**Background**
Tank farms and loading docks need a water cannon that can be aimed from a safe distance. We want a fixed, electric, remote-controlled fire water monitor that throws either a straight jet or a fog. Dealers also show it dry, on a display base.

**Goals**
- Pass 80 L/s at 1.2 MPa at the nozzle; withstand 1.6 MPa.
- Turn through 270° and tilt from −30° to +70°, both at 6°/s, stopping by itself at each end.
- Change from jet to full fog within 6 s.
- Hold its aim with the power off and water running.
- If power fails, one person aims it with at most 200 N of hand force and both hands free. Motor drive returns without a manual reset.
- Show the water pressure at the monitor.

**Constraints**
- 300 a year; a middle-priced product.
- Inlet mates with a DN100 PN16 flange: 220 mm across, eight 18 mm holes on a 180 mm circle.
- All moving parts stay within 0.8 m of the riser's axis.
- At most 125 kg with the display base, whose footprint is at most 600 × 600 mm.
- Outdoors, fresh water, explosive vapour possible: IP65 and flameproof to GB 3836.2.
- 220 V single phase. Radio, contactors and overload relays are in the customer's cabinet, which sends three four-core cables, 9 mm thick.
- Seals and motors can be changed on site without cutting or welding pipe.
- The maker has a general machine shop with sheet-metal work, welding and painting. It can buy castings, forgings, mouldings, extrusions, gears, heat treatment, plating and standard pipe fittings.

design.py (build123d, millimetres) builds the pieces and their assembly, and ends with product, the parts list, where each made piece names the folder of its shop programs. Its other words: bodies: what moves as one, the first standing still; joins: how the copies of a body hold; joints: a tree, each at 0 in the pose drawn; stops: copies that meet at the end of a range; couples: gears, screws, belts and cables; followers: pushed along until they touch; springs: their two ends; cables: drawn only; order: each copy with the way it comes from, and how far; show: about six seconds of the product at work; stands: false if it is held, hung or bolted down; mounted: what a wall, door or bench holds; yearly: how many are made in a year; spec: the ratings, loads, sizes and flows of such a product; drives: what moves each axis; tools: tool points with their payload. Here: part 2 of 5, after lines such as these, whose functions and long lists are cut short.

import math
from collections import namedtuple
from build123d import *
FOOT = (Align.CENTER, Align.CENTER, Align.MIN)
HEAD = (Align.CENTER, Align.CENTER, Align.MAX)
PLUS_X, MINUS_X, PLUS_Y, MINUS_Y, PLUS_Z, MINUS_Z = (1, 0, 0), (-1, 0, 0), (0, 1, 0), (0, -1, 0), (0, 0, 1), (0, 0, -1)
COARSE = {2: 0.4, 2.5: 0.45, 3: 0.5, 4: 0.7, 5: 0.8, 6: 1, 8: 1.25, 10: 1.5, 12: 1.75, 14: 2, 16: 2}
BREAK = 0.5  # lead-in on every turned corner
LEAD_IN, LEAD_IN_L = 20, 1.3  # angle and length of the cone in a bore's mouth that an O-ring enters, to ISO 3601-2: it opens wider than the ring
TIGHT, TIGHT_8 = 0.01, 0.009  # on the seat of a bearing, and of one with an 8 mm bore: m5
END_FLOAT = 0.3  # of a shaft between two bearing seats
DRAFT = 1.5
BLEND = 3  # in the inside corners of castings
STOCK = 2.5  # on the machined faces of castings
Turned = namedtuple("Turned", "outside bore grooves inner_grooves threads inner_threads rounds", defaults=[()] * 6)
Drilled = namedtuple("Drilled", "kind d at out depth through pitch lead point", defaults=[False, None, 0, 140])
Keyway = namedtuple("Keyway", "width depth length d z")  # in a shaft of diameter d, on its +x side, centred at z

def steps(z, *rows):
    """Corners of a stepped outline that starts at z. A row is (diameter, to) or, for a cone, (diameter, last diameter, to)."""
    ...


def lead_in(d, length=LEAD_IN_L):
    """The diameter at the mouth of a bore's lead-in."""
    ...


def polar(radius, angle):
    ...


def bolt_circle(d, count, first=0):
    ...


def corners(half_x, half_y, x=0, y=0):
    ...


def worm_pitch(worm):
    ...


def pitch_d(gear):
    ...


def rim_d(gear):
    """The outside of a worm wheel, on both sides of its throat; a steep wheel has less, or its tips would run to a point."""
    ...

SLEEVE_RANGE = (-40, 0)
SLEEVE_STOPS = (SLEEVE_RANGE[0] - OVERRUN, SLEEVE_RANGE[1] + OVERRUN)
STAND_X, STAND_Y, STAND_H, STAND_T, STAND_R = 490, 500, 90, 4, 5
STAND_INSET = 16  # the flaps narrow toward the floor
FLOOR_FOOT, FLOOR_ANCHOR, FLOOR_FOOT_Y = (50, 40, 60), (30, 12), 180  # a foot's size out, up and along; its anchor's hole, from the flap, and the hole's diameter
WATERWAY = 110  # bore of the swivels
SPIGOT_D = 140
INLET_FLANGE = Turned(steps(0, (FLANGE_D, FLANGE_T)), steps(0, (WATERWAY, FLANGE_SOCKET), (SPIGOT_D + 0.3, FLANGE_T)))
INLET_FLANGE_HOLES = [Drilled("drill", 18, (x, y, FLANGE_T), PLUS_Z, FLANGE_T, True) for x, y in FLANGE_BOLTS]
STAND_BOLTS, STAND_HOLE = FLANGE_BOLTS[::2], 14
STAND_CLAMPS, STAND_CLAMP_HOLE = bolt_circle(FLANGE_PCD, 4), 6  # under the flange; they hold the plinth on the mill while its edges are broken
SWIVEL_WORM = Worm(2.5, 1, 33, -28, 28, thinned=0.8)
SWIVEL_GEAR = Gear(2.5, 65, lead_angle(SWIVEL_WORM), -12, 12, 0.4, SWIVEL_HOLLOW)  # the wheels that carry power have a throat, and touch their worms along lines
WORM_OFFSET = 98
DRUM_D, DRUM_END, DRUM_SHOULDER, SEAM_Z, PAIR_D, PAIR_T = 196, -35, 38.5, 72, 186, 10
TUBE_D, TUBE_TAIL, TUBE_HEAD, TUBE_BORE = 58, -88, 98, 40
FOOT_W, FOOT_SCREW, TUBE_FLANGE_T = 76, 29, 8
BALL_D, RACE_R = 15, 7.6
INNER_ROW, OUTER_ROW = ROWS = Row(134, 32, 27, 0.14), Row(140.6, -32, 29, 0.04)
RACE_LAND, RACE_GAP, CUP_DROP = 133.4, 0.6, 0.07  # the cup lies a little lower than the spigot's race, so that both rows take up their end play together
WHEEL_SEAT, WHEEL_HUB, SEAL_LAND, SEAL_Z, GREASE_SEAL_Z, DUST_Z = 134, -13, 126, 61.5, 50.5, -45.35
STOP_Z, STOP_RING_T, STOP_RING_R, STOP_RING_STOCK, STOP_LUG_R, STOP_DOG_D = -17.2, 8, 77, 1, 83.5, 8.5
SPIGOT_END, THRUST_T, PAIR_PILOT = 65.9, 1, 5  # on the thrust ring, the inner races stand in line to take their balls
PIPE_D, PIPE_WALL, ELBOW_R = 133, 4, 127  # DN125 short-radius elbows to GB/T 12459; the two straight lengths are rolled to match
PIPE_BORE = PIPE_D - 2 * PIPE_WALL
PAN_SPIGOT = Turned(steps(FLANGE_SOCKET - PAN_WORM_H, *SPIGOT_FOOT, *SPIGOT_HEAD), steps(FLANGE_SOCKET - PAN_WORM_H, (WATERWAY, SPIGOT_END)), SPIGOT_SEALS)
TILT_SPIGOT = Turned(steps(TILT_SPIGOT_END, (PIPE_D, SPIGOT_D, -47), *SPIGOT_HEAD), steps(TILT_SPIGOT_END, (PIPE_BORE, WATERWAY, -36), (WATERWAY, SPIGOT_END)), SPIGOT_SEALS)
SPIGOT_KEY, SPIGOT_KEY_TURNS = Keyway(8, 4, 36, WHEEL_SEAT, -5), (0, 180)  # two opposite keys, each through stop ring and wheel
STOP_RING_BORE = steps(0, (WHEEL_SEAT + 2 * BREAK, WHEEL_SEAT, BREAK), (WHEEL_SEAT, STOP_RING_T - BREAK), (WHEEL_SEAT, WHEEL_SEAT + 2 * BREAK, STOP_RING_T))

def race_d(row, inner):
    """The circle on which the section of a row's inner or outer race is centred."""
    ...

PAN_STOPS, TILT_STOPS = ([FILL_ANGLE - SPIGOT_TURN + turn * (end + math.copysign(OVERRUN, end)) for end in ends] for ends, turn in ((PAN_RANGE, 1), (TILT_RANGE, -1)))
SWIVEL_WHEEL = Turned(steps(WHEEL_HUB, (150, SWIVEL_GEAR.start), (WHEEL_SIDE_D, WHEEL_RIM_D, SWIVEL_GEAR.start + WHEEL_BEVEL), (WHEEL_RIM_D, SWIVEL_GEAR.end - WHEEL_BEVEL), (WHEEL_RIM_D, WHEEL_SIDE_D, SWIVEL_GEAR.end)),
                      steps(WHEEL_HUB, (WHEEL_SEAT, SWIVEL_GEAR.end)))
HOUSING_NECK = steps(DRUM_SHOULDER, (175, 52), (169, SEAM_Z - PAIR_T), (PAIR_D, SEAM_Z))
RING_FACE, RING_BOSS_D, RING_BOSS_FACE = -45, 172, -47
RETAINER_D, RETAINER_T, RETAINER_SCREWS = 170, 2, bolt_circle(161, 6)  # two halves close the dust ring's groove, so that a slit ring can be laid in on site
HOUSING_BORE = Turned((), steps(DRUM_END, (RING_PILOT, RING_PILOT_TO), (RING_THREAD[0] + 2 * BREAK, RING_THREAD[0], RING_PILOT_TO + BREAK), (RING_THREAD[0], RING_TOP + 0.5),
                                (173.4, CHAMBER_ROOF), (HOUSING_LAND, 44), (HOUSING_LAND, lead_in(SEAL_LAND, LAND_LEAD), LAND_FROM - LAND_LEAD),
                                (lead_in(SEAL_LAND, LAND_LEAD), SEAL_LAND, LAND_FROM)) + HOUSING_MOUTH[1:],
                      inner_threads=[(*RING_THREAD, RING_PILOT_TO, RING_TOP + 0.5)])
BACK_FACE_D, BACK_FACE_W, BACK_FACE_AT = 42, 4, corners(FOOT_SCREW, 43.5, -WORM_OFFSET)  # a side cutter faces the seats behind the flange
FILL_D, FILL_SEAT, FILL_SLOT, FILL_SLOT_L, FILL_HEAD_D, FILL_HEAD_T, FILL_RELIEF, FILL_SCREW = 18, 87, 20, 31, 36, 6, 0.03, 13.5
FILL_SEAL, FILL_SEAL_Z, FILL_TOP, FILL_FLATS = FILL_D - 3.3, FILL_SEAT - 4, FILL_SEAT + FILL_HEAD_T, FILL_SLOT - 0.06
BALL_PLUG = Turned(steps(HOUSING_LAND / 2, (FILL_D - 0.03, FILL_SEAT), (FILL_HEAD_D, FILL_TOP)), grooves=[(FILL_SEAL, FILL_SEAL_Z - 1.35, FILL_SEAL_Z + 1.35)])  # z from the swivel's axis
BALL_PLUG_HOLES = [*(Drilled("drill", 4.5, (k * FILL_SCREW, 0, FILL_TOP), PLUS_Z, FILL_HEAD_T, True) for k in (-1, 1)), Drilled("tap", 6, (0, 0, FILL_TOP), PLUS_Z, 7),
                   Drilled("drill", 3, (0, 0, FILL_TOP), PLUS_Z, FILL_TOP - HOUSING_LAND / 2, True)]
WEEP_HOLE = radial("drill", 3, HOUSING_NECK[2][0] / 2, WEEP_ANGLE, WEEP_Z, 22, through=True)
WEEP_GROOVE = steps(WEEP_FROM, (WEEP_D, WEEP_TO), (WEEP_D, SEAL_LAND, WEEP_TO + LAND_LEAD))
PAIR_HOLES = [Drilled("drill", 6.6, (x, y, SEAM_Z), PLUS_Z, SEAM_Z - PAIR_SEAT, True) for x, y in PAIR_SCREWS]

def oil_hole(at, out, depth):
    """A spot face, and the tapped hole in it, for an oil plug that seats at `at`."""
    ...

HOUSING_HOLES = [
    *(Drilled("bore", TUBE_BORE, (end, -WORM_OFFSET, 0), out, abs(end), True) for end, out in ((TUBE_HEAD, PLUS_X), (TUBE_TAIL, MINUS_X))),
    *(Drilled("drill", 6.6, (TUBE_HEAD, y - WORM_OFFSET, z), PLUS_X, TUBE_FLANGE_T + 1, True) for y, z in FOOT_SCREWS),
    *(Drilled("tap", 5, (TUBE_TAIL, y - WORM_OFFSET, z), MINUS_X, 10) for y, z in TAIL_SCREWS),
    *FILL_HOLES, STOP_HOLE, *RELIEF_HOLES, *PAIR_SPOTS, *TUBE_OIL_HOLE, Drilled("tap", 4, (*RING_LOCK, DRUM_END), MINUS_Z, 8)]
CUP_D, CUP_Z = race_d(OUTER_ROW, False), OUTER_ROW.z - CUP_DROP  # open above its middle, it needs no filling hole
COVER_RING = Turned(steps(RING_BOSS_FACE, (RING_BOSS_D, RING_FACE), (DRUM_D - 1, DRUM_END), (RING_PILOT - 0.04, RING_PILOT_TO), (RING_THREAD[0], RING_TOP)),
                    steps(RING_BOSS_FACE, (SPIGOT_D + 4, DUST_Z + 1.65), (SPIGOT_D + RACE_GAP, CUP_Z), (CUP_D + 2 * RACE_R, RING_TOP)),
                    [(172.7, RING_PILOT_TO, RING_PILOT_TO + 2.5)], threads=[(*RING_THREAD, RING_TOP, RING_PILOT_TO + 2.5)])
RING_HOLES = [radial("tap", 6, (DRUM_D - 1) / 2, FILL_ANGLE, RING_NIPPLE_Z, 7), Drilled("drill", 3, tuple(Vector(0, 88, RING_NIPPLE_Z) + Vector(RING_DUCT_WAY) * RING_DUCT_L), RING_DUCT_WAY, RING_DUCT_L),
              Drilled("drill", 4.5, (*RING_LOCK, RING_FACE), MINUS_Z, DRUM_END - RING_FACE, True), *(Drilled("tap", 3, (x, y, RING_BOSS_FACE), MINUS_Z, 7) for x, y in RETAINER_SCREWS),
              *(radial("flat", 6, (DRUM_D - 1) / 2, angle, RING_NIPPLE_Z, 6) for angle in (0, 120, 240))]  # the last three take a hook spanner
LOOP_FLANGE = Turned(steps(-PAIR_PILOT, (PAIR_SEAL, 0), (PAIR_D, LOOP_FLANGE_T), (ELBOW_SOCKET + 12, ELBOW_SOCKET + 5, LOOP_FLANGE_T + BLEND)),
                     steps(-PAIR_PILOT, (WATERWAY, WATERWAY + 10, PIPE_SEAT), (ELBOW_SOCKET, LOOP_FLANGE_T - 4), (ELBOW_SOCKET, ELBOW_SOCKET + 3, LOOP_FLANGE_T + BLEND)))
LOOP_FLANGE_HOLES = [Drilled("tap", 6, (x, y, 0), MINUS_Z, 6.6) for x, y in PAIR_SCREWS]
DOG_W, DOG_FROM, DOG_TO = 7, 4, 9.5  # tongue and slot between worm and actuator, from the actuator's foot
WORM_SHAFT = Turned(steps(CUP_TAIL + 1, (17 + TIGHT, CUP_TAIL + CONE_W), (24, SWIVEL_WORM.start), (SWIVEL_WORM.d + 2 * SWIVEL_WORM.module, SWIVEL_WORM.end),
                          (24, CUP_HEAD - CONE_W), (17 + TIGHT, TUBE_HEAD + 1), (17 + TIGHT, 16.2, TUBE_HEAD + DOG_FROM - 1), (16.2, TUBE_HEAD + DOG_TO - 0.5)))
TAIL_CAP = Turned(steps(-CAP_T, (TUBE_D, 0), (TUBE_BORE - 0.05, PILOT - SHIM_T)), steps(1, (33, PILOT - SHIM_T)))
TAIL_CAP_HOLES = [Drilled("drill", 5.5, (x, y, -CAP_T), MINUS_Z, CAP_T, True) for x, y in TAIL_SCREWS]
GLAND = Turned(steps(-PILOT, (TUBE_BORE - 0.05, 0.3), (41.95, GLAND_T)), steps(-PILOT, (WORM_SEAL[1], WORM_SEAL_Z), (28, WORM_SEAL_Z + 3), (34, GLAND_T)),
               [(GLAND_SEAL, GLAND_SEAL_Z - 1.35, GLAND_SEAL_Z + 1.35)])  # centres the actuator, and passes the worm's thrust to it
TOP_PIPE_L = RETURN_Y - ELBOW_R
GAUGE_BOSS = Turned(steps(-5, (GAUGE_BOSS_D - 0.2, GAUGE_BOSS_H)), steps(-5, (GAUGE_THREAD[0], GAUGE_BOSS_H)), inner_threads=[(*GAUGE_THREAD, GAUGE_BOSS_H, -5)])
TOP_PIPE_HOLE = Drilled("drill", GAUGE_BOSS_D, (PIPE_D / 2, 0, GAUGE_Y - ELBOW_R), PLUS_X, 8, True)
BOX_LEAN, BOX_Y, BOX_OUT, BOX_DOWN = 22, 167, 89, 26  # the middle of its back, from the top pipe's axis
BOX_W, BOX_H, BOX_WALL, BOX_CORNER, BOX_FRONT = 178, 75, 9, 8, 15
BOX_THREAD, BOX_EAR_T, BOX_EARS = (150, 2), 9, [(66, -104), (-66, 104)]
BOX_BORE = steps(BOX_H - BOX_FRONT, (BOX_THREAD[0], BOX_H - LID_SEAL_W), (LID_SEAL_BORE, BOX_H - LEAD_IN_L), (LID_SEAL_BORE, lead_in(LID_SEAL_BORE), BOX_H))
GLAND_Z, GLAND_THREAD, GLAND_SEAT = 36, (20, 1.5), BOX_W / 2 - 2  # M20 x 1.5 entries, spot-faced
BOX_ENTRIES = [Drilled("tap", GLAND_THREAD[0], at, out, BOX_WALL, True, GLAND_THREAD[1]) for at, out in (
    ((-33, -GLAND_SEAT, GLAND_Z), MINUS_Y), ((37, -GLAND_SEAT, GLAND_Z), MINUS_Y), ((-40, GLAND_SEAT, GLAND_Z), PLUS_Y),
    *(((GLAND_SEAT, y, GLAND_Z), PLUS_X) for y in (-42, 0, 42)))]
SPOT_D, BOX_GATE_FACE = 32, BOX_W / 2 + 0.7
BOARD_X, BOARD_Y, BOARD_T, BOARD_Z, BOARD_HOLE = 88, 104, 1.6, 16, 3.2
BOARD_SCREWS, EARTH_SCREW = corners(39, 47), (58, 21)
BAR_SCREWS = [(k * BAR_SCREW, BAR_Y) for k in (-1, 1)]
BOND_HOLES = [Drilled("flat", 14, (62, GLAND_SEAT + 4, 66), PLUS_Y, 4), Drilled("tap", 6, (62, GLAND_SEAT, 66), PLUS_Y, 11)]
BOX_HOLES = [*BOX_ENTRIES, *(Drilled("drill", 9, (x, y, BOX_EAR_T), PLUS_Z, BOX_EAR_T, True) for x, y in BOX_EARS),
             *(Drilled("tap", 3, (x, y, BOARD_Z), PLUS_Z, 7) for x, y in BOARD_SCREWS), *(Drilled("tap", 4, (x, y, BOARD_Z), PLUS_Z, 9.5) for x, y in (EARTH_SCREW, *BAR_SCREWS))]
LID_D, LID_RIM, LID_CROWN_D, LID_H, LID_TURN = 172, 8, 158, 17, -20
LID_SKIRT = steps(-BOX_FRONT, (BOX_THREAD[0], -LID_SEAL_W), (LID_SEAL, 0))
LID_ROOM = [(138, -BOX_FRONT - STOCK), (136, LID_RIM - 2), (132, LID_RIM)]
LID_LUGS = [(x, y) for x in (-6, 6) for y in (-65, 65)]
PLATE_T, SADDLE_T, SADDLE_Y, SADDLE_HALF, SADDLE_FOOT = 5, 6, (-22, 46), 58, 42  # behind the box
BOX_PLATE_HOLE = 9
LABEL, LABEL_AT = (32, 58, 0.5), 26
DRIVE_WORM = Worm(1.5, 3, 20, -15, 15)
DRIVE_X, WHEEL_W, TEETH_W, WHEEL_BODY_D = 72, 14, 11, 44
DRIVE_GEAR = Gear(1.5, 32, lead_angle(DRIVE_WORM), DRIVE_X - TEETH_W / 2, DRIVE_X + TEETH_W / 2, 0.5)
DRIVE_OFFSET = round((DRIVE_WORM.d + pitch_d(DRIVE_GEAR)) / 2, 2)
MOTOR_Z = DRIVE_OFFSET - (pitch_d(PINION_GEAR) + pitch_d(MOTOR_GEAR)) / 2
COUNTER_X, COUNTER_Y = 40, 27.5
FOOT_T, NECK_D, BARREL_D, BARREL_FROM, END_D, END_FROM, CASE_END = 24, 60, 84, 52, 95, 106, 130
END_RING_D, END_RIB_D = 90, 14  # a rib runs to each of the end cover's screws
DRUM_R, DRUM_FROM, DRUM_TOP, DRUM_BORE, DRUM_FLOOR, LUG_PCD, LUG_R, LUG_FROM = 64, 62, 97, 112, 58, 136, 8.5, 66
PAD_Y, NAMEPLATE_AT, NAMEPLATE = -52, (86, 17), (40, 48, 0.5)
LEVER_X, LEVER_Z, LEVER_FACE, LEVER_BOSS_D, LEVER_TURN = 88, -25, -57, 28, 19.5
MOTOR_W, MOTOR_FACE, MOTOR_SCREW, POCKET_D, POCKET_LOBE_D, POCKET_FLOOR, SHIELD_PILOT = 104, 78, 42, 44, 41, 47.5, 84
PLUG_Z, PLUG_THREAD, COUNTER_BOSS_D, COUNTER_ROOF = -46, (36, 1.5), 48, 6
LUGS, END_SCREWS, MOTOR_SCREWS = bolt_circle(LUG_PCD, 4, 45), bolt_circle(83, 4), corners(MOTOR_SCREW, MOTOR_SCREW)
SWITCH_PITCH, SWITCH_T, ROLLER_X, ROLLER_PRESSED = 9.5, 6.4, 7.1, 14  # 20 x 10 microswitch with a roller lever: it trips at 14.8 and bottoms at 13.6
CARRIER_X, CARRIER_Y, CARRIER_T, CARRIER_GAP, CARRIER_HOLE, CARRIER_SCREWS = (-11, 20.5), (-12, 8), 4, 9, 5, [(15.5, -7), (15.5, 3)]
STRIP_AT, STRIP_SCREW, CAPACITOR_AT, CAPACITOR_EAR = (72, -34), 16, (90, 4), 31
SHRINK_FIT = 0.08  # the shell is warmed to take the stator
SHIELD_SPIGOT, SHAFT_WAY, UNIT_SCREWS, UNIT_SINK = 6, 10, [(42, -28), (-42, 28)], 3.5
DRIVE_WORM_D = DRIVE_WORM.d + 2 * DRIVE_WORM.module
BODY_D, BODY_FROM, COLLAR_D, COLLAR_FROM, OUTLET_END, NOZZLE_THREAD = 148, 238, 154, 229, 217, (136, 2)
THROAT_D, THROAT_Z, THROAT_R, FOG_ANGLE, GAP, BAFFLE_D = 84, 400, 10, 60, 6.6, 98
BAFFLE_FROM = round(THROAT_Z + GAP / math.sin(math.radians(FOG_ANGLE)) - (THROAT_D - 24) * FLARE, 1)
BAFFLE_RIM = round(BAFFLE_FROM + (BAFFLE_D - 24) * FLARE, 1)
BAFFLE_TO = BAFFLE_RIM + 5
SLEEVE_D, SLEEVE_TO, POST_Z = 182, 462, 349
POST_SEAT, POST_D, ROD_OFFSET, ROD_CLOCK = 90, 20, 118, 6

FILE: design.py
BAFFLE = Turned(steps(BAFFLE_FROM, (24, BAFFLE_D, BAFFLE_RIM), (BAFFLE_D, BAFFLE_TO)), steps(BAFFLE_FROM, (16, BAFFLE_TO)), inner_threads=[(16, 1.5, BAFFLE_TO, BAFFLE_FROM)])
ROD_D, ROD_FROM, ROD_TO, ROD_FLAT = 25, 240, 361, 9
POST_PIN, POST_FLOAT = 13, 2.5  # the rod floats on the post's pin, so that the two slides need not be parallel
POST_END = ROD_OFFSET + ROD_FLAT + POST_FLOAT + 1
SLEEVE_POST = Turned(steps(POST_SEAT, (POST_D, ROD_OFFSET - ROD_FLAT - POST_FLOAT), (POST_PIN, POST_END)), steps(POST_SEAT, (8.5, POST_END)))

# ---------------------------------------------------------------- nozzle drive: about the push rod, z as for the nozzle
SCREW_THREAD, TRIP_THREAD, NUT_THREAD = (14, 2), (8, 0.75), (20, 1.5)
PUSH_ROD = Turned(steps(ROD_FROM, (ROD_D, ROD_TO)), steps(ROD_FROM, (NUT_THREAD[0], ROD_FROM + 18), (18.5, ROD_FROM + 76)), inner_threads=[(*NUT_THREAD, ROD_FROM, ROD_FROM + 18)])
ROD_HOLE, ROD_FLAT_FROM = Drilled("drill", POST_PIN + 0.5, (0, -ROD_FLAT, POST_Z), MINUS_Y, 2 * ROD_FLAT, True), POST_Z - 11
ROD_NUT_TO = ROD_FROM + 16
ROD_NUT = Turned(steps(ROD_FROM - 5, (ROD_D - 0.4, ROD_FROM), (NUT_THREAD[0], ROD_NUT_TO)), steps(ROD_FROM - 5, (SCREW_THREAD[0], ROD_NUT_TO)), [(17.8, ROD_FROM, ROD_FROM + 3)],
                 threads=[(*NUT_THREAD, ROD_NUT_TO, ROD_FROM + 3)], inner_threads=[(*SCREW_THREAD, ROD_FROM - 5, ROD_NUT_TO)])
SCREW_END, COLLAR_T = ROD_NUT_TO + SLEEVE_STOPS[1], 4
STOP_COLLAR = Turned(steps(SCREW_END, (17.8, SCREW_END + COLLAR_T)), steps(SCREW_END, (6.5, SCREW_END + COLLAR_T)))  # the forward stop, inside the rod
COLLAR_HOLE = Drilled("tap", 6, (0, 0, SCREW_END), PLUS_Z, 14)
BRACKET_Z, BRACKET_T, BRACKET_HALF, BRACKET_END, BRACKET_HOLE, GUIDE_D = 188, 8, 39, -34, 8, 33  # the wide holes let the drive be lined up with the sleeve
SCREW_BEARINGS, ROD_STOP = BRACKET_Z - 22, ROD_FROM - 5 + SLEEVE_STOPS[0]
ROD_SEAL_Z = 283
GUIDE_TUBE = Turned(steps(SCREW_BEARINGS + 16, (27.95, BRACKET_Z - 4), (39.9, BRACKET_Z), (GUIDE_D, 290)), steps(SCREW_BEARINGS + 16, (23, BRACKET_Z - 2), (19, ROD_STOP - 0.1), (19, 19.2, ROD_STOP), (ROD_D + 0.08, 290)),
                    inner_grooves=[(ROD_D + 3.4, ROD_SEAL_Z - 1.35, ROD_SEAL_Z + 1.35)])
NOZZLE_MOTOR_Z = 137
NOZZLE_GEAR = DRIVE_GEAR._replace(start=NOZZLE_MOTOR_Z - TEETH_W / 2, end=NOZZLE_MOTOR_Z + TEETH_W / 2)
TRIP_Z, TRIP_D, TRIP_T, TRIP_CREST, TRIP_TAIL = 104, 28, 12, 2.5, 80
TRIP_LEAD = 4.3  # this far from the nut's middle, a roller has climbed its ramp to the tripping point
TRIP_TRAVEL = TRIP_THREAD[1] / SCREW_THREAD[1]
# The switch bracket is a partition: it shuts the greased gears off from the switches and terminals that it carries
WEB_Z, WEB_T, WEB_BORE, WEB_SEAL = 116, 4, 8.5, 6
WEB_SEAT, WEB_SEAL_Z = WEB_Z + WEB_T, WEB_Z + WEB_T / 2
LEAD_SCREW = Turned(steps(TRIP_TAIL, (TRIP_THREAD[0], WEB_Z - 2.5), (WEB_BORE - 0.2, WEB_SEAT + 0.5), (10, NOZZLE_GEAR.start + 1), (11.98, SCREW_BEARINGS), (12 + TIGHT, SCREW_BEARINGS + 16), (17, BRACKET_Z + 2),
                          (SCREW_THREAD[0], SCREW_END)),
                    grooves=[(6.8, WEB_Z - 4.5, WEB_Z - 2.5), (WEB_SEAL, WEB_SEAL_Z - 1, WEB_SEAL_Z + 1), (7.7, NOZZLE_GEAR.start - 1.5, NOZZLE_GEAR.start + 1), (11, BRACKET_Z + 2, BRACKET_Z + 6)],
                    threads=[(*TRIP_THREAD, TRIP_TAIL, WEB_Z - 4.5), (10, 1.5, WEB_SEAT + 0.5, NOZZLE_GEAR.start - 1.5), (*SCREW_THREAD, SCREW_END, BRACKET_Z + 6)])
SCREW_KEY = Keyway(4, 2.5, 16, 12, NOZZLE_MOTOR_Z + 5)
NOZZLE_WHEEL = Turned(steps(NOZZLE_GEAR.start, (rim_d(NOZZLE_GEAR), NOZZLE_GEAR.end), (22, SCREW_BEARINGS - 10), (17, SCREW_BEARINGS)), steps(NOZZLE_GEAR.start, (12, SCREW_BEARINGS)))
TRIP_NUT = Turned(steps(-TRIP_T / 2, (TRIP_D - 6, TRIP_D, -TRIP_CREST), (TRIP_D, TRIP_CREST), (TRIP_D, TRIP_D - 6, TRIP_T / 2)), steps(-TRIP_T / 2, (TRIP_THREAD[0], TRIP_T / 2)),
                  inner_threads=[(*TRIP_THREAD, TRIP_T / 2, -TRIP_T / 2)])
TRIP_GUIDE, TRIP_GUIDE_X = (4, 40), 11.5  # a dowel keeps the nut from turning
TRIP_SLOT, TRIP_SLOT_END = TRIP_GUIDE[0] + 0.3, TRIP_GUIDE_X - TRIP_GUIDE[0] / 2 - 0.5
TRIP_SWITCH_X = -TRIP_D / 2 - ROLLER_PRESSED
TRIP_SWITCH_Z = [TRIP_Z + end * TRIP_TRAVEL + side * (TRIP_LEAD - ROLLER_X) for end, side in zip(SLEEVE_RANGE, (-1, 1))]  # the two rollers point away from each other
# Each trip switch is screwed to an insulating block, which slides toward the nut as the carriers do
BLOCK_X, BLOCK_Y, BLOCK_TURNS, BLOCK_SCREWS = (-41, -17), (SWITCH_T / 2, SWITCH_T / 2 + 10), (90, 0), [(x, SWITCH_T / 2 + 5) for x in (-36.5, -21.5)]
BLOCK_HOLES = [*(Drilled("drill", CARRIER_HOLE, (x, y, TRIP_TAIL), MINUS_Z, WEB_Z - TRIP_TAIL, True) for x, y in BLOCK_SCREWS),
               *(Drilled("tap", 2, (TRIP_SWITCH_X, BLOCK_Y[0], sum(TRIP_SWITCH_Z) / 2 + k * SWITCH_PITCH), MINUS_Y, 5) for k in (-1, 0, 1))]
WEB_STRIP, WEB_CAPACITOR, WEB_EARTH, WEB_NOTCH, SMALL_CAPACITOR_EAR = (-43, -37), (20.5, -36), (-20, -11), (-43, -12), 24.5
WEB_SCREWS, WEB_STRIP_SCREWS = [(26, 21), (-26, 24), (-20, -59), (12, -59)], [(WEB_STRIP[0], WEB_STRIP[1] + k * STRIP_SCREW) for k in (-1, 1)]
WEB_HOLES = [Drilled(kind, d, (x, y, WEB_Z), MINUS_Z, WEB_T, True) for kind, d, places in (
    ("drill", 4.5, WEB_SCREWS), ("ream", TRIP_GUIDE[0] - 0.02, [(TRIP_GUIDE_X, 0)]), ("tap", 2.5, WEB_STRIP_SCREWS),
    ("tap", 3, [*BLOCK_SCREWS, *((-y, x) for x, y in BLOCK_SCREWS)]), ("tap", 4, [WEB_EARTH, (WEB_CAPACITOR[0], WEB_CAPACITOR[1] + SMALL_CAPACITOR_EAR)])) for x, y in places]
WEB_MOUTH = Drilled("ream", WEB_BORE, (0, 0, WEB_SEAT), PLUS_Z, WEB_T, True, lead=0.9)  # the screw's O-ring enters from the gears' side
GEARCASE_AT, GEARCASE_W, GEARCASE_BEVEL, GEARCASE_WALL, GEARCASE_SEAM, GEARCASE_LEDGE, GEARCASE_TOP, GEARCASE_RIM = (-13, -17), 110, 13, 5, 97, 149, 158, 6
GEARCASE_NECK, GEARCASE_ROOF, GEARCASE_COVER_H, RIM_OUT = (68, 62), 152, 27, 8  # the rim makes a flame path of 13 mm
GEAR_ROOM, GEAR_ROOF, WELL_CORNER, RECESS, RECESS_R = 56, 148, (-36, -16.5), (76, 4), 10  # the cables come down a well beside the gears
GEARCASE_SCREWS, NECK_SCREWS = corners(GEARCASE_W / 2, GEARCASE_W / 2, *GEARCASE_AT), corners(25, 22)
NOZZLE_BOSS_D, NOZZLE_FACE, NOZZLE_SHELL_D, NOZZLE_FLANGE_T, NOZZLE_END, NOZZLE_STATOR_D = 90, -78, 66, 9, -158, 56
NOZZLE_STACK, NOZZLE_REAR, NOZZLE_FRONT, NOZZLE_SHAFT_D = (-133, -93), (-152, -145), (24, 29), 15
NOZZLE_MOTOR_SCREWS, NOZZLE_ENTRY = bolt_circle(78, 4, 45), (-51, 20)
# The motor hangs under its worm. A shield closes it: a lip seal and an O-ring keep the grease out, the shaft has a flame path of 19 mm, and the lead is potted in it
NOZZLE_PILOT_D, NOZZLE_PILOT_TO, NOZZLE_HUB_D, NOZZLE_HUB_FROM, NOZZLE_HUB_TO, NOZZLE_LEAD_R = 62, NOZZLE_FACE + 3, 30, -71, -54.5, 22.5
NOZZLE_SEAL, NOZZLE_SEAL_Z, HUB_SEAL, HUB_SEAL_Z, NOZZLE_SHIELD_FROM = (NOZZLE_SHAFT_D, 26, 7), -62, NOZZLE_HUB_D - 3.3, -67, NOZZLE_PILOT_TO - SHIELD_SPIGOT
NOZZLE_SHIELD = Turned(steps(NOZZLE_SHIELD_FROM, (NOZZLE_STATOR_D - SHRINK_FIT / 2, NOZZLE_PILOT_TO), (NOZZLE_PILOT_D - 0.1, NOZZLE_HUB_FROM), (NOZZLE_HUB_D - 0.05, NOZZLE_HUB_TO)),
                       steps(NOZZLE_SHIELD_FROM, (NOZZLE_SHAFT_D + 0.25, NOZZLE_SEAL_Z), (NOZZLE_SEAL[1], NOZZLE_HUB_TO)), [(HUB_SEAL, HUB_SEAL_Z - 1.35, HUB_SEAL_Z + 1.35)])
NOZZLE_SHIELD_HOLE = Drilled("drill", 6, (NOZZLE_LEAD_R, 0, NOZZLE_HUB_FROM), PLUS_Z, NOZZLE_HUB_FROM - NOZZLE_SHIELD_FROM, True)
NOZZLE_SEAT, NOZZLE_LEAD_Y = NOZZLE_HUB_FROM + 0.2, NOZZLE_LEAD_R - DRIVE_OFFSET
NOZZLE_LEAD_HOLE = Drilled("drill", 8, (NOZZLE_SEAT, NOZZLE_LEAD_Y, NOZZLE_MOTOR_Z), MINUS_X, 10, True)
GEARCASE_OIL_HOLE = oil_hole((GEARCASE_AT[0] + GEARCASE_W / 2 - 1, -DRIVE_OFFSET, NOZZLE_MOTOR_Z), PLUS_X, 11)
GEARCASE_HOLES = [
    Drilled("flat", GEAR_ROOM, (0, 0, WEB_SEAT), MINUS_Z, GEAR_ROOF - WEB_SEAT),
    Drilled("flat", 23.5, (0, 0, BRACKET_Z), PLUS_Z, BRACKET_Z - GEAR_ROOF + 3, True), Drilled("bore", 28, (0, 0, BRACKET_Z), PLUS_Z, BRACKET_Z - SCREW_BEARINGS), Drilled("flat", 40, (0, 0, BRACKET_Z), PLUS_Z, 4),
    *(Drilled("tap", 6, (x, y, BRACKET_Z), PLUS_Z, 14) for x, y in NECK_SCREWS),
    Drilled("flat", 26, (*NOZZLE_ENTRY, GEARCASE_TOP + 8), PLUS_Z, 2), Drilled("tap", GLAND_THREAD[0], (*NOZZLE_ENTRY, GEARCASE_TOP + 6), PLUS_Z, 12, True, GLAND_THREAD[1]),
    *(Drilled("tap", 4, (x, y, GEARCASE_SEAM), MINUS_Z, GEARCASE_RIM + 2) for x, y in GEARCASE_SCREWS), *(Drilled("tap", 4, (x, y, WEB_SEAT), MINUS_Z, 7.5) for x, y in WEB_SCREWS),
    *(Drilled("drill", 4, (x, y, WEB_SEAT), MINUS_Z, 1) for x, y in WEB_STRIP_SCREWS),
    Drilled("bore", NOZZLE_PILOT_D, (NOZZLE_FACE, -DRIVE_OFFSET, NOZZLE_MOTOR_Z), MINUS_X, NOZZLE_SEAT - NOZZLE_FACE),
    Drilled("bore", NOZZLE_HUB_D, (NOZZLE_SEAT, -DRIVE_OFFSET, NOZZLE_MOTOR_Z), MINUS_X, NOZZLE_HUB_TO + 0.5 - NOZZLE_SEAT, lead=LEAD_IN_L),
    Drilled("flat", 25, (NOZZLE_FACE, -DRIVE_OFFSET, NOZZLE_MOTOR_Z), MINUS_X, NOZZLE_FRONT[0] - 1 - NOZZLE_FACE),
    Drilled("bore", 16, (NOZZLE_FRONT[0] - 1, -DRIVE_OFFSET, NOZZLE_MOTOR_Z), MINUS_X, 6 + END_FLOAT), Drilled("flat", 13, (NOZZLE_FRONT[1], -DRIVE_OFFSET, NOZZLE_MOTOR_Z), MINUS_X, 1), NOZZLE_LEAD_HOLE,
    *(Drilled("tap", 4, (NOZZLE_FACE, y - DRIVE_OFFSET, NOZZLE_MOTOR_Z + z), MINUS_X, 9) for y, z in NOZZLE_MOTOR_SCREWS), *GEARCASE_OIL_HOLE]
GEARCASE_COVER_HOLES = [Drilled("drill", 4.5, (x, y, GEARCASE_SEAM - GEARCASE_RIM), MINUS_Z, GEARCASE_RIM, True) for x, y in GEARCASE_SCREWS]
NOZZLE_SHELL_BORE = steps(NOZZLE_REAR[0] - 1.5, (18, NOZZLE_REAR[0] - END_FLOAT), (22, NOZZLE_REAR[1] + 1), (NOZZLE_STATOR_D - 3, NOZZLE_STACK[0]), (NOZZLE_STATOR_D - SHRINK_FIT, NOZZLE_PILOT_TO))
NOZZLE_SHELL_PILOT = steps(NOZZLE_FACE, (NOZZLE_PILOT_D - 0.05, NOZZLE_PILOT_TO))
NOZZLE_SHELL_SPOTS = [Drilled("flat", 9, (x, y, NOZZLE_FACE - NOZZLE_FLANGE_T - 1), MINUS_Z, 2) for x, y in NOZZLE_MOTOR_SCREWS]
NOZZLE_SHELL_HOLES = [Drilled("drill", 4.5, (x, y, NOZZLE_FACE - NOZZLE_FLANGE_T + 1), MINUS_Z, NOZZLE_FLANGE_T - 1, True) for x, y in NOZZLE_MOTOR_SCREWS]
NOZZLE_SHAFT = Turned(steps(NOZZLE_REAR[0], (8 + TIGHT_8, NOZZLE_REAR[1]), (11.5, NOZZLE_STACK[0]), (12.04, NOZZLE_STACK[1]), (NOZZLE_SHAFT_D - 1.5, NOZZLE_SHAFT_D, NOZZLE_STACK[1] + 3),
                            (NOZZLE_SHAFT_D, DRIVE_WORM.start), (DRIVE_WORM_D, DRIVE_WORM.end), (10.4, NOZZLE_FRONT[0]), (8 + TIGHT_8, NOZZLE_FRONT[1])))
NOZZLE_NAMEPLATE_AT, NOZZLE_PAD_W, NOZZLE_PAD_Y = (-14, 128), 58, GEARCASE_AT[1] - GEARCASE_W / 2 - 3
SIDE_RIB, SIDE_RIB_Y, SIDE_RIB_Z = (8, 38, 4), -3, (134, 146)  # two ribs beside the oil plug
COVER_PANEL, COVER_PANEL_X = (16, 70), -23


# ================================================================ features that many pieces share
def outline(piece):
    """The half section of a turned piece as (diameter, z) corners, up the outside and down the bore, with its square outer corners broken."""
    (_, low), (_, high), bore = piece.outside[0], piece.outside[-1], list(piece.bore)
    inside = [(0, high), (0, low)] if not bore else [*([(0, high), (0, bore[-1][1])] if bore[-1][1] < high else []), *bore[::-1], *([(0, bore[0][1]), (0, low)] if bore[0][1] > low else [])]
    ring, broken = [Vector(d / 2, z) for d, z in [*piece.outside, *inside]], []
    for before, corner, after in zip(ring[-1:] + ring, ring, ring[1:] + ring[:1]):
        come, go = corner - before, after - corner
        size = min(BREAK, come.length / 2.5, go.length / 2.5)
        square = corner.X > 0 and come.normalized().cross(go.normalized()).Z > 0.99 and size > 0.15
        broken += [corner - come.normalized() * size, corner + go.normalized() * size] if square else [corner]
    return [(round(2 * p.X, 3), round(p.Y, 3)) for p in broken]


def half(points):
    """A face in the XZ plane from (diameter, z) corners."""
    return Face(Wire.make_polygon([(d / 2, 0, z) for d, z in points]))


def section(piece):
    """The face that a turned piece is revolved from, with its grooves."""
    face = half(outline(piece))
    for grooves, open_to in ((piece.grooves, 1000), (piece.inner_grooves, 0)):
        for d, start, end in grooves:
            face = face.cut(half([(d, start), (open_to, start), (open_to, end), (d, end)])).faces()[0]
    for d, z, radius in piece.rounds:
        face = face.fillet_2d(radius, face.vertices().sort_by_distance((d / 2, 0, z))[:1])
    return face


def core_of(line):
    """The face between a stepped line and the axis."""
    return half([(0, line[0][1]), *line, (0, line[-1][1])])

def hole_pitch(hole):
    return hole.pitch or COARSE[hole.d]


def hole_line(hole):
    """A hole's wall from its mouth inward, as (diameter, depth). A blind tapped hole is drilled three pitches deeper."""
    line = [(lead_in(hole.d, hole.lead), 0), (hole.d, hole.lead)] if hole.lead else [(hole.d, -1 if hole.through else 0)]
    line.append((hole.d, hole.depth))
    if hole.kind == "tap" and not hole.through:
        pitch = hole_pitch(hole)
        line += [(hole.d - pitch, hole.depth), (hole.d - pitch, hole.depth + 3 * pitch)]
    if hole.kind == "ream" and not hole.through:
        line += [(hole.d - 0.2, hole.depth), (hole.d - 0.2, hole.depth + 0.5)]
    if hole.kind in ("tap", "drill", "ream") and not hole.through:
        line.append((0, line[-1][1] + line[-1][0] / 2 / math.tan(math.radians(hole.point / 2))))
    return line


def holes(*listed):
    """Solids to take away for the listed holes."""
    solids = []
    for hole in listed:
        line = hole_line(hole)
        face = half([(0, line[0][1]), *line, *([(0, line[-1][1])] if line[-1][0] else [])])
        solids.append(Plane(hole.at, z_dir=-Vector(hole.out)).location * Solid.revolve(face, 360, Axis.Z))
    return solids


def keyway(key):
    """The face of a shaft's keyway, on its floor; it is extruded along +x."""
    with BuildSketch(Plane.YZ.offset(key.d / 2 - key.depth)) as slot:
        with Locations((0, key.z)):
            SlotOverall(key.length, key.width, rotation=90)
    return slot.sketch


def hub_depth(key):
    """From the axis to the floor of the keyway in a hub, DIN 6885."""
    return key.d / 2 + {2: 1, 4: 1.8, 5: 2.3, 8: 3.3}[key.width]


def hub_keyway(key):
    return Solid.make_box(hub_depth(key), key.width, 1000, Plane((0, -key.width / 2, -500)))


def tooth_gaps(gear):
    """The gaps of an involute gear, 20 degrees, right-handed; at half its width a tooth points along +x."""
    radius, helix = pitch_d(gear) / 2, math.radians(gear.helix)
    pressure = math.atan(math.tan(math.radians(20)) / math.cos(helix))
    base, root, tip = radius * math.cos(pressure), radius - 1.25 * gear.module, radius + gear.module + 0.2

    def flank(r, side):
        roll = math.acos(min(base / r, 1))
        angle = math.pi / gear.teeth / 2 + gear.backlash / radius / 2 + (math.tan(roll) - roll) - (math.tan(pressure) - pressure)
        return Vector(*polar(r, side * math.degrees(angle)))

    radii = [max(base, root) + (tip - max(base, root)) * k / 4 for k in range(5)]
    edges = [Edge.make_spline([flank(r, side) for r in radii]) for side in (1, -1)]
    edges += [Edge.make_line(flank(r, 1), flank(r, -1)) for r in (root, tip)]
    edges += [Edge.make_line(flank(root, side), flank(base, side)) for side in (1, -1) if base > root]
    width = gear.end - gear.start + 0.2
    twist = math.degrees(width * math.tan(helix) / radius)
    face = Face(Wire(edges))
    gap = Solid.extrude_linear_with_rotation(face, (0, 0, 0), (0, 0, width), twist) if twist else Solid.extrude(face, (0, 0, width))
    return [Pos(Z=gear.start - 0.1) * Rot(Z=360 * (k + 0.5) / gear.teeth - twist / 2) * gap for k in range(gear.teeth)]


def throat(gear, worm):
    """The hollow round a worm wheel's rim: the diameter of the circle that the worm's axis touches, its own radius, and its z."""
    return pitch_d(gear) + worm.d, worm.d / 2 - gear.module, (gear.start + gear.end) / 2


def throat_gaps(gear, worm):
    """The gaps that a hob of the worm's form leaves when it is fed straight in; in the worm's plane a tooth points along +x."""
    radius, core, slope = pitch_d(gear) / 2, worm.d / 2, math.tan(math.radians(20))
    advance, half_gap = worm.starts * worm_pitch(worm) / math.tau, (worm_pitch(worm) / 2 - worm.thinned + gear.backlash) / 2

    def cut(r, z, side, floor=False):
        """Where the hob's flank, at r from its axis and z from its plane, touches the wheel; or where its tip goes deepest."""
        out = math.sqrt(r ** 2 - z ** 2)
        steeper = (slope * z / 2 - side * advance) * z / core ** 2
        relief = 1.5 * max(steeper, 0) * max(core - gear.module / 2 - out, 0)  # eases the tip's corner, where the worm runs out
        along = side * (half_gap + relief - (r - core) * slope) + advance * math.asin(z / r)
        across = 0 if floor else (out - core) / (side * slope * out / r + advance * z / r ** 2)
        return Vector(radius + core - out, across, z).rotate(Axis.Z, math.degrees((along - across) / radius))

    def flank(z, side):
        tip, rim = core + 1.15 * gear.module, rim_d(gear) / 2 + 0.1
        last = next(r for r in (tip - k / 100 for k in range(1000)) if math.hypot(*tuple(cut(r, z, side))[:2]) > rim)
        return [cut(core + 1.25 * gear.module, z, side, floor=True), *(cut(tip + (last - tip) * k / 4, z, side) for k in range(5))]

    def outline_at(z):
        left, right = flank(z, 1), flank(z, -1)
        lines = [(right[1], right[0]), (right[0], left[0]), (left[0], left[1]), (left[-1], (rim_d(gear) / 2 + 1, 0, z)), ((rim_d(gear) / 2 + 1, 0, z), right[-1])]
        return Wire([*(Edge.make_line(*ends) for ends in lines), Edge.make_spline(left[1:]), Edge.make_spline(right[:0:-1])])

    reach = (gear.end - gear.start) / 2 + 0.1
    hollow = gear.hollow / 2 if gear.hollow else reach
    gap = Solid.make_loft([outline_at(hollow * k / 3) for k in range(-3, 4)])
    if gear.hollow:
        run = reach - hollow
        twist = math.degrees(run * math.tan(math.radians(gear.helix)) / radius)
        gap = gap.fuse(*(Solid.make_loft([end, Pos(Z=side * run) * Rot(Z=side * twist) * end], ruled=True) for side in (-1, 1) for end in [outline_at(side * hollow)]))
    return [Pos(Z=(gear.start + gear.end) / 2) * Rot(Z=360 * (k + 0.5) / gear.teeth) * gap for k in range(gear.teeth)]


def worm_floor(worm):
    """Width of the floor of a worm's groove."""
    return worm_pitch(worm) / 2 + worm.thinned - 2.5 * worm.module * math.tan(math.radians(20))


def worm_grooves(worm):
    """The right-handed groove of a worm, turn by turn; at half its length the groove lies on the +x side."""
    pitch, middle = worm_pitch(worm), (worm.start + worm.end) / 2
    lead, root, tip = pitch * worm.starts, worm.d - 2.5 * worm.module, worm.d + 2 * worm.module + 0.4
    low = worm_floor(worm) / 2
    high = low + (tip - root) / 2 * math.tan(math.radians(20))
    turn = Solid.sweep(half([(root, -low), (tip, -high), (tip, high), (root, low)]), Edge.make_helix(lead, lead, worm.d / 2), is_frenet=True)
    reach = math.ceil((worm.end - middle + high) / pitch)
    return [Pos(Z=middle + k * pitch) * turn for k in range(-reach - worm.starts + 1, reach)]


def bevelled(width, bevel):
    """The corners of a square with its corners cut off."""
    a, b = width / 2, width / 2 - bevel
    return [(a, b), (b, a), (-b, a), (-a, b), (-a, -b), (-b, -a), (b, -a), (a, -b)]


def turned(piece, drilled=()):
    with BuildPart() as part:
        revolve(section(piece), Axis.Z)
        if drilled:
            add(holes(*drilled), mode=Mode.SUBTRACT)
    return part.part


def worm_shaft(piece, worm):
    with BuildPart() as shaft:
        revolve(section(piece), Axis.Z)
        for turn in worm_grooves(worm):
            add(turn, mode=Mode.SUBTRACT, clean=False)
    return shaft.part


def gear_wheel(piece, gear, key=None):
    with BuildPart() as wheel:
        revolve(section(piece), Axis.Z)
        if key:
            add(hub_keyway(key), mode=Mode.SUBTRACT)
        add(tooth_gaps(gear), mode=Mode.SUBTRACT, clean=False)
    return wheel.part


def worm_wheel(piece, gear, worm, key=None, turns=(0,)):
    d, radius, z = throat(gear, worm)
    with BuildPart() as wheel:
        revolve(section(piece), Axis.Z)
        with Locations((0, 0, z)):
            Torus(d / 2, radius, mode=Mode.SUBTRACT)
        if key:
            add([Rot(Z=turn) * hub_keyway(key) for turn in turns], mode=Mode.SUBTRACT)
        add(throat_gaps(gear, worm), mode=Mode.SUBTRACT, clean=False)
    return wheel.part


def tube(d, bore, length, start=0):
    with BuildPart() as part:
        with Locations((0, 0, start)):
            Cylinder(d / 2, length, align=FOOT)
            Cylinder(bore / 2, length, align=FOOT, mode=Mode.SUBTRACT)
    return part.part


def plate(width, height, thickness):
    with BuildPart() as part:
        with BuildSketch():
            RectangleRounded(width, height, 3)
        extrude(amount=thickness)
    return part.part


# ================================================================ plinth and waterway
def make_plinth():
    bend = STAND_R + STAND_T
    with BuildPart() as plinth:
        with Locations((0, 0, STAND_H)):
            Box(STAND_X - 2 * bend, STAND_Y - 2 * bend, STAND_T, align=HEAD)
        for turn, out, along in ((0, STAND_X, STAND_Y), (90, STAND_Y, STAND_X), (180, STAND_X, STAND_Y), (270, STAND_Y, STAND_X)):
            wide = along / 2 - bend
            with BuildSketch(Plane.XZ.rotated((0, 0, turn))):
                with Locations((out / 2 - bend, STAND_H - bend)):
                    Circle(bend)
                    Circle(STAND_R, mode=Mode.SUBTRACT)
                    Rectangle(bend, bend, align=Align.MIN, mode=Mode.INTERSECT)
            extrude(amount=wide, both=True)
            with BuildSketch(Plane.YZ.rotated((0, 0, turn)).offset(out / 2 - STAND_T)):
                Polygon((-wide, STAND_H - bend), (STAND_INSET - wide, 0), (wide - STAND_INSET, 0), (wide, STAND_H - bend), align=None)
            extrude(amount=STAND_T)
        with Locations((0, 0, STAND_H)):
            Hole(WATERWAY / 2)  # under the inlet
            with Locations(*STAND_BOLTS):
                Hole(STAND_HOLE / 2)
            with Locations(*STAND_CLAMPS):
                Hole(STAND_CLAMP_HOLE / 2)
    return plinth.part


def make_floor_foot():
    """An angle, folded as the plinth is; its back is welded to a flap."""
    out, up, along = FLOOR_FOOT
    with BuildPart() as foot:
        with BuildSketch(Plane.XZ) as fold:
            Polygon((0, 0), (out, 0), (out, STAND_T), (STAND_T, STAND_T), (STAND_T, up), (0, up), align=None)
            for corner, radius in ((0, STAND_R + STAND_T), (STAND_T, STAND_R)):
                fillet(fold.vertices().sort_by_distance((corner, corner, 0))[0], radius)
        extrude(amount=along / 2, both=True)
        with Locations((FLOOR_ANCHOR[0], 0, STAND_T)):
            Hole(FLOOR_ANCHOR[1] / 2)
    return foot.part


def make_inlet_flange():
    return turned(INLET_FLANGE, INLET_FLANGE_HOLES)


def race(row, inner):
    return Pos(Z=row.z) * Solid.make_torus(race_d(row, inner) / 2, RACE_R)


def spigot(piece):
    with BuildPart() as part:
        revolve(section(piece), Axis.Z)
        add([race(row, True) for row in ROWS], mode=Mode.SUBTRACT)
        for turn in SPIGOT_KEY_TURNS:
            extrude(Rot(Z=turn) * keyway(SPIGOT_KEY), SPIGOT_KEY.width, mode=Mode.SUBTRACT)
    return part.part


def make_pan_spigot():
    return spigot(PAN_SPIGOT)


def make_tilt_spigot():
    return spigot(TILT_SPIGOT)


def stop_ring_blank(stops):
    """Its lug fills the arc that the stop screw may not enter."""
    first, last = sorted(stops)
    with BuildPart() as ring:
        with BuildSketch():
            Circle(STOP_LUG_R)
            Polygon((0, 0), *(polar(2 * STOP_LUG_R, first + (last - first) * k / 4) for k in range(5)), align=None, mode=Mode.SUBTRACT)
            with Locations(*[Rot(Z=angle) for angle in stops]):
                Rectangle(2 * STOP_LUG_R, STOP_DOG_D, align=(Align.MIN, Align.CENTER), mode=Mode.SUBTRACT)
            Circle(STOP_RING_R)
            Circle(WHEEL_SEAT / 2 - STOP_RING_STOCK, mode=Mode.SUBTRACT)
        extrude(amount=STOP_RING_T)
    return ring.part


def stop_ring(stops):
    with BuildPart() as ring:
        add(stop_ring_blank(stops))
        revolve(core_of(STOP_RING_BORE), Axis.Z, mode=Mode.SUBTRACT)
        add([Rot(Z=turn) * hub_keyway(SPIGOT_KEY) for turn in SPIGOT_KEY_TURNS], mode=Mode.SUBTRACT)
    return ring.part


def make_pan_stop_ring():
    return stop_ring(PAN_STOPS)


def make_tilt_stop_ring():
    return stop_ring(TILT_STOPS)


def housing_casting():
    """The swivel housing's outside as cast; it parts in the plane of the worm."""
    lean = 2 * math.tan(math.radians(DRAFT))
    low, top, rim = DRUM_END - STOCK, SEAM_Z + STOCK, DRUM_SHOULDER - 6
    drum = lambda z: (DRUM_D + 1 - lean * z, z)
    with BuildPart() as casting:
        revolve(core_of([drum(low), drum(-low)]), Axis.Z)
        with Locations(Location((0, -WORM_OFFSET, 0), (0, 90, 180))):
            add(Solid.revolve(half([(0, TUBE_TAIL - STOCK - 3), (TUBE_D, TUBE_TAIL - STOCK), (TUBE_D, TUBE_HEAD), (0, TUBE_HEAD)]), 360, Axis.Z))
        fillet(casting.edges().filter_by(GeomType.BSPLINE), BLEND)  # where the worm's tube meets the drum
        split(bisect_by=Plane.XY)
        mirror(about=Plane.XY)
        split(bisect_by=Plane.XY.offset(rim), keep=Keep.BOTTOM)
        revolve(core_of([drum(rim), (PAIR_D + 6, DRUM_SHOULDER - 1), (PAIR_D + 4, top)]), Axis.Z)
        with BuildSketch():
            with Locations((TUBE_HEAD - TUBE_FLANGE_T - 2, -WORM_OFFSET)):
                Rectangle(TUBE_FLANGE_T + STOCK + 3, FOOT_W + 1, align=(Align.MIN, Align.CENTER))
        extrude(amount=FOOT_W / 2, both=True, taper=DRAFT)
    return casting.part


def make_swivel_housing():
    with BuildPart() as housing:
        add(housing_casting())
        revolve(half([*HOUSING_NECK, (0, SEAM_Z), (0, SEAM_Z + 10), (DRUM_D + 4, SEAM_Z + 10), (DRUM_D + 4, DRUM_SHOULDER)]), Axis.Z, mode=Mode.SUBTRACT)
        with Locations((0, 0, DRUM_END)):
            Cylinder(DRUM_D / 2 + 2, 10, align=HEAD, mode=Mode.SUBTRACT)
        revolve(core_of(HOUSING_BORE.bore), Axis.Z, mode=Mode.SUBTRACT)
        add(race(INNER_ROW, False), mode=Mode.SUBTRACT)
        revolve(core_of(WEEP_GROOVE), Axis.Z, mode=Mode.SUBTRACT)
        with BuildSketch(across(FILL_SEAT)):
            with Locations((0, INNER_ROW.z)):
                SlotCenterToCenter(FILL_SLOT_L, FILL_SLOT)
        extrude(amount=-FILL_SLOT, mode=Mode.SUBTRACT)
        with Locations((TUBE_HEAD + 5, -WORM_OFFSET, 0), (TUBE_TAIL - 5, -WORM_OFFSET, 0)):
            Box(10, FOOT_W + 3, FOOT_W + 3, mode=Mode.SUBTRACT)
        with Locations(*[Location((TUBE_HEAD - TUBE_FLANGE_T, y, z), (0, 90, 0)) for y, z in BACK_FACE_AT]):
            Cylinder(BACK_FACE_D / 2, BACK_FACE_W, align=HEAD, mode=Mode.SUBTRACT)
        for hole in holes(*HOUSING_HOLES, *PAIR_HOLES, WEEP_HOLE):
            add(hole, mode=Mode.SUBTRACT)
    return housing.part


def make_ball_plug():
    with BuildPart() as plug:
        revolve(section(BALL_PLUG), Axis.Z)
        with Locations(*[(0, k * (FILL_FLATS / 2 + 5), FILL_SEAT) for k in (-1, 1)]):
            Box(FILL_HEAD_D, 10, FILL_HEAD_T, align=FOOT, mode=Mode.SUBTRACT)
        Torus(race_d(INNER_ROW, False) / 2, RACE_R + FILL_RELIEF, rotation=(90, 0, 0), mode=Mode.SUBTRACT)
        for hole in holes(*BALL_PLUG_HOLES):
            add(hole, mode=Mode.SUBTRACT)
    return plug.part


def make_cover_ring():
    with BuildPart() as ring:
        with BuildSketch(Plane.XZ):
            add(Plane.XZ.to_local_coords(section(COVER_RING)))
            with Locations((CUP_D / 2, CUP_Z)):
                Circle(RACE_R, mode=Mode.SUBTRACT)
        revolve(axis=Axis.Z)
        for hole in holes(*RING_HOLES):
            add(hole, mode=Mode.SUBTRACT)
    return ring.part


def make_dust_retainer():
    """Half a ring, so that it goes round the spigot."""
    with BuildPart() as retainer:
        with BuildSketch(Plane.XY.offset(RING_BOSS_FACE - RETAINER_T)):
            Circle(RETAINER_D / 2)
            Circle(SPIGOT_D / 2 + RACE_GAP, mode=Mode.SUBTRACT)
            with Locations((0.1, 0)):
                Rectangle(2 * RETAINER_D, 2 * RETAINER_D, align=(Align.MIN, Align.CENTER), mode=Mode.INTERSECT)
            with Locations(*[(x, y) for x, y in RETAINER_SCREWS if x > 0]):
                Circle(1.7, mode=Mode.SUBTRACT)
        extrude(amount=RETAINER_T)
    return retainer.part


def make_swivel_wheel():
    return worm_wheel(SWIVEL_WHEEL, SWIVEL_GEAR, SWIVEL_WORM, SPIGOT_KEY, SPIGOT_KEY_TURNS)


def make_swivel_worm():
    with BuildPart() as worm:
        add(worm_shaft(WORM_SHAFT, SWIVEL_WORM), clean=False)
        with Locations(*[(0, k * (DOG_W / 2 - 0.05 + 5), TUBE_HEAD + DOG_FROM - 0.5) for k in (-1, 1)]):
            Box(20, 10, 10, align=FOOT, mode=Mode.SUBTRACT)  # the tongue
    return worm.part


def make_tail_cap():
    return turned(TAIL_CAP, TAIL_CAP_HOLES)


def make_gland_ring():
    return turned(GLAND)


def make_loop_flange():
    return turned(LOOP_FLANGE, LOOP_FLANGE_HOLES)


def make_thrust_ring():
    return tube(SEAL_LAND - 0.6, WATERWAY, THRUST_T)


def make_top_pipe():
    with BuildPart() as pipe:
        add(tube(PIPE_D, PIPE_BORE, TOP_PIPE_L))
        add(holes(TOP_PIPE_HOLE), mode=Mode.SUBTRACT)
    return pipe.part


def make_outlet_pipe():
    return tube(PIPE_D, PIPE_BORE, OUTLET_END - ELBOW_R, ELBOW_R)


def make_gauge_boss():
    return turned(GAUGE_BOSS)


# ================================================================ junction box
def make_saddle():
    """About the top pipe's axis; y runs outward to the box plate."""
    with BuildPart() as saddle:
        with BuildSketch():
            Polygon((-SADDLE_HALF, SADDLE_FOOT), (SADDLE_HALF, SADDLE_FOOT), (SADDLE_HALF, BOX_OUT - PLATE_T), (16 - SADDLE_HALF, BOX_OUT - PLATE_T), align=None)
            Circle(PIPE_D / 2, mode=Mode.SUBTRACT)
        extrude(amount=SADDLE_T)
    return saddle.part


def make_box_plate():
    with BuildPart() as part:
        with BuildSketch():
            RectangleRounded(BOX_W - 14, BOX_W - 14, 8)
            with Locations(*[(x, y - math.copysign(14, y)) for x, y in BOX_EARS]):
                SlotCenterToCenter(28, 28, rotation=90)
            with Locations(*BOX_EARS):
                Circle(BOX_PLATE_HOLE / 2, mode=Mode.SUBTRACT)
        extrude(amount=PLATE_T)
    return part.part


def box_casting():
    """The box's outside as cast; it parts at its back."""
    with BuildPart() as casting:
        with BuildSketch():
            RectangleRounded(BOX_W + 2, BOX_W + 2, BOX_CORNER)
        extrude(amount=BOX_H + STOCK, taper=DRAFT)
        with BuildSketch():
            with Locations(*[(x, y - math.copysign(10, y)) for x, y in BOX_EARS]):
                SlotCenterToCenter(20, 26, rotation=90)
        extrude(amount=BOX_EAR_T, taper=3)
    return casting.part


def box_room():
    """The cored inside of the box, with posts for the board, the earth screw and the earth bar."""
    with BuildPart() as room:
        with BuildSketch(Plane.XY.offset(BOX_WALL - 1)):
            RectangleRounded(BOX_W - 2 * BOX_WALL - 2, BOX_W - 2 * BOX_WALL - 2, 12)
        extrude(amount=BOX_H - BOX_FRONT - BOX_WALL + 1)
        fillet(room.edges().filter_by(Plane.XY), BLEND)
        with Locations(*[(x, y, BOX_WALL - 1) for x, y in (*BOARD_SCREWS, EARTH_SCREW, *BAR_SCREWS)]):
            Cone(7, 6, BOARD_Z - BOX_WALL + 1, align=FOOT, mode=Mode.SUBTRACT)
    return room.part


def spot_faces():
    return [Drilled("flat", SPOT_D, tuple(Vector(h.at) + Vector(h.out) * 4), h.out, 4) for h in BOX_ENTRIES]


def make_junction_box():
    with BuildPart() as box:
        add(box_casting())
        add(box_room(), mode=Mode.SUBTRACT)
        with Locations((0, 0, BOX_H)):
            Box(2 * BOX_W, 2 * BOX_W, 10, align=FOOT, mode=Mode.SUBTRACT)
        with Locations((BOX_GATE_FACE + 5, 0, 0)):
            Box(10, 2 * BOX_W, BOX_H, mode=Mode.SUBTRACT)  # the gate is milled off
        revolve(core_of(BOX_BORE), Axis.Z, mode=Mode.SUBTRACT)
        add(holes(*spot_faces(), BOND_HOLES[0]), mode=Mode.SUBTRACT)
        add(holes(*BOX_HOLES, BOND_HOLES[1]), mode=Mode.SUBTRACT)
    return box.part


def lid_casting():
    """The box cover's outside as cast; it parts under its rim."""
    with BuildPart() as casting:
        revolve(half([(0, LID_H), (0, -BOX_FRONT - STOCK), (BOX_THREAD[0] + 4, -BOX_FRONT - STOCK), (BOX_THREAD[0] + 5, -STOCK), (LID_D + 0.6, -STOCK),
                      (LID_D, LID_RIM - 1), (LID_D - 2, LID_RIM), (LID_CROWN_D + 1, LID_RIM), (LID_CROWN_D, LID_H - 2), (LID_CROWN_D - 4, LID_H)]), Axis.Z)
        with BuildSketch(Plane.XY.offset(LID_H)):
            with Locations(*LID_LUGS):
                RectangleRounded(6, 12, 2)  # a bar between them turns the cover
        extrude(amount=6, taper=4)
        with BuildSketch(Plane.XY.offset(LID_H)):
            with Locations((-44, 0)):
                RectangleRounded(20, 72, 3)  # panel for the flameproof mark
        extrude(amount=1.5, taper=5)
    return casting.part


def make_box_cover():
    with BuildPart() as lid:
        add(lid_casting())
        revolve(core_of(LID_ROOM), Axis.Z, mode=Mode.SUBTRACT)
        revolve(half([*LID_SKIRT, (LID_D + 4, 0), (LID_D + 4, -BOX_FRONT - 5), (0, -BOX_FRONT - 5), (0, -BOX_FRONT)]), Axis.Z, mode=Mode.SUBTRACT)
    return lid.part


def make_box_label():
    return plate(*LABEL)


def make_terminal_board():
    with BuildPart() as board:
        with BuildSketch():
            Rectangle(BOARD_X, BOARD_Y)
            with Locations(*BOARD_SCREWS):
                Circle(BOARD_HOLE / 2, mode=Mode.SUBTRACT)
        extrude(amount=BOARD_T)
    return board.part


# ================================================================ actuator
def across(y):
    """A sketch plane at y whose own x and y are the actuator's x and z; it looks toward -y."""
    return Plane.XZ.offset(-y)


def case_casting():
    """The gearcase's outside as cast; it parts in the plane of its output shaft and switch housing."""
    top, end = DRUM_TOP + STOCK, CASE_END + STOCK
    upright = Axis((DRIVE_X, 0, 0), PLUS_Z)
    with BuildPart() as lugs:
        for side in (-1, 1):
            with BuildSketch(Plane.XY.offset(LUG_FROM)):
                with Locations(*[(DRIVE_X + x, y) for x, y in LUGS if x * side > 0]):
                    Circle(LUG_R)
                with Locations((DRIVE_X + side * LUGS[0][0], 0)):
                    Circle(LUG_R + 3)
                make_hull()
            extrude(amount=top + 5 - LUG_FROM)
        revolve(Pos(DRIVE_X) * half([(0, LUG_FROM), (2 * DRUM_R - 4, LUG_FROM), (2 * DRUM_R + 30, LUG_FROM + 8), (2 * DRUM_R + 30, top - 1), (0, top + 3)]), upright, mode=Mode.INTERSECT)
    with BuildPart() as casting:
        with BuildSketch(across(0)):
            with Locations((-STOCK - 1, 0)):
                RectangleRounded(FOOT_T + STOCK + 1, FOOT_W + 1, 3, align=(Align.MIN, Align.CENTER))
        extrude(amount=FOOT_W / 2, both=True, taper=DRAFT)
        barrel = half([(0, 10), (NECK_D, 10), (NECK_D, BARREL_FROM - 3), (BARREL_D - 4, BARREL_FROM), (BARREL_D, BARREL_FROM + 3), (BARREL_D, END_FROM - 3), (END_RING_D, END_FROM), (END_RING_D, end), (0, end + 3)])
        revolve(Rot(0, 90, 0) * barrel, Axis.X)
        with Locations(*[Location((0, y, z), (0, 90, 0)) for y, z in END_SCREWS]):
            add(Solid.revolve(half([(0, END_FROM - 8), (END_RIB_D, END_FROM - 1), (END_RIB_D, end - 1), (0, end)]), 360, Axis.Z))
        revolve(Pos(DRIVE_X) * half([(0, 8), (56, 8), (2 * DRUM_R, DRUM_FROM), (2 * DRUM_R, top - 1), (0, top + 2)]), upright)
        add(lugs.part)
        with BuildSketch(across(0)):
            with Locations((NAMEPLATE_AT[0] - 1, NAMEPLATE_AT[1] - 4)):
                RectangleRounded(NAMEPLATE[0] + 10, NAMEPLATE[1] + 23, 6)
        extrude(amount=-PAD_Y, taper=DRAFT)
        with Locations(Location((LEVER_X, 0, LEVER_Z), (90, 0, 0))):
            Cone(LEVER_BOSS_D / 2 + 2, LEVER_BOSS_D / 2, STOCK - LEVER_FACE, align=FOOT)
        with BuildSketch(across(0)):
            with Locations((DRIVE_X, MOTOR_Z)):
                RectangleRounded(MOTOR_W + 4, MOTOR_W + 4, 12)
        extrude(amount=-MOTOR_FACE - STOCK, taper=DRAFT)
        with BuildSketch(across(0)):
            with Locations((COUNTER_X, PLUG_Z - STOCK - 2)):
                RectangleRounded(COUNTER_BOSS_D + 2, 40, 4, align=(Align.CENTER, Align.MIN))
        extrude(amount=-COUNTER_Y - COUNTER_BOSS_D / 2, taper=DRAFT)
    return casting.part
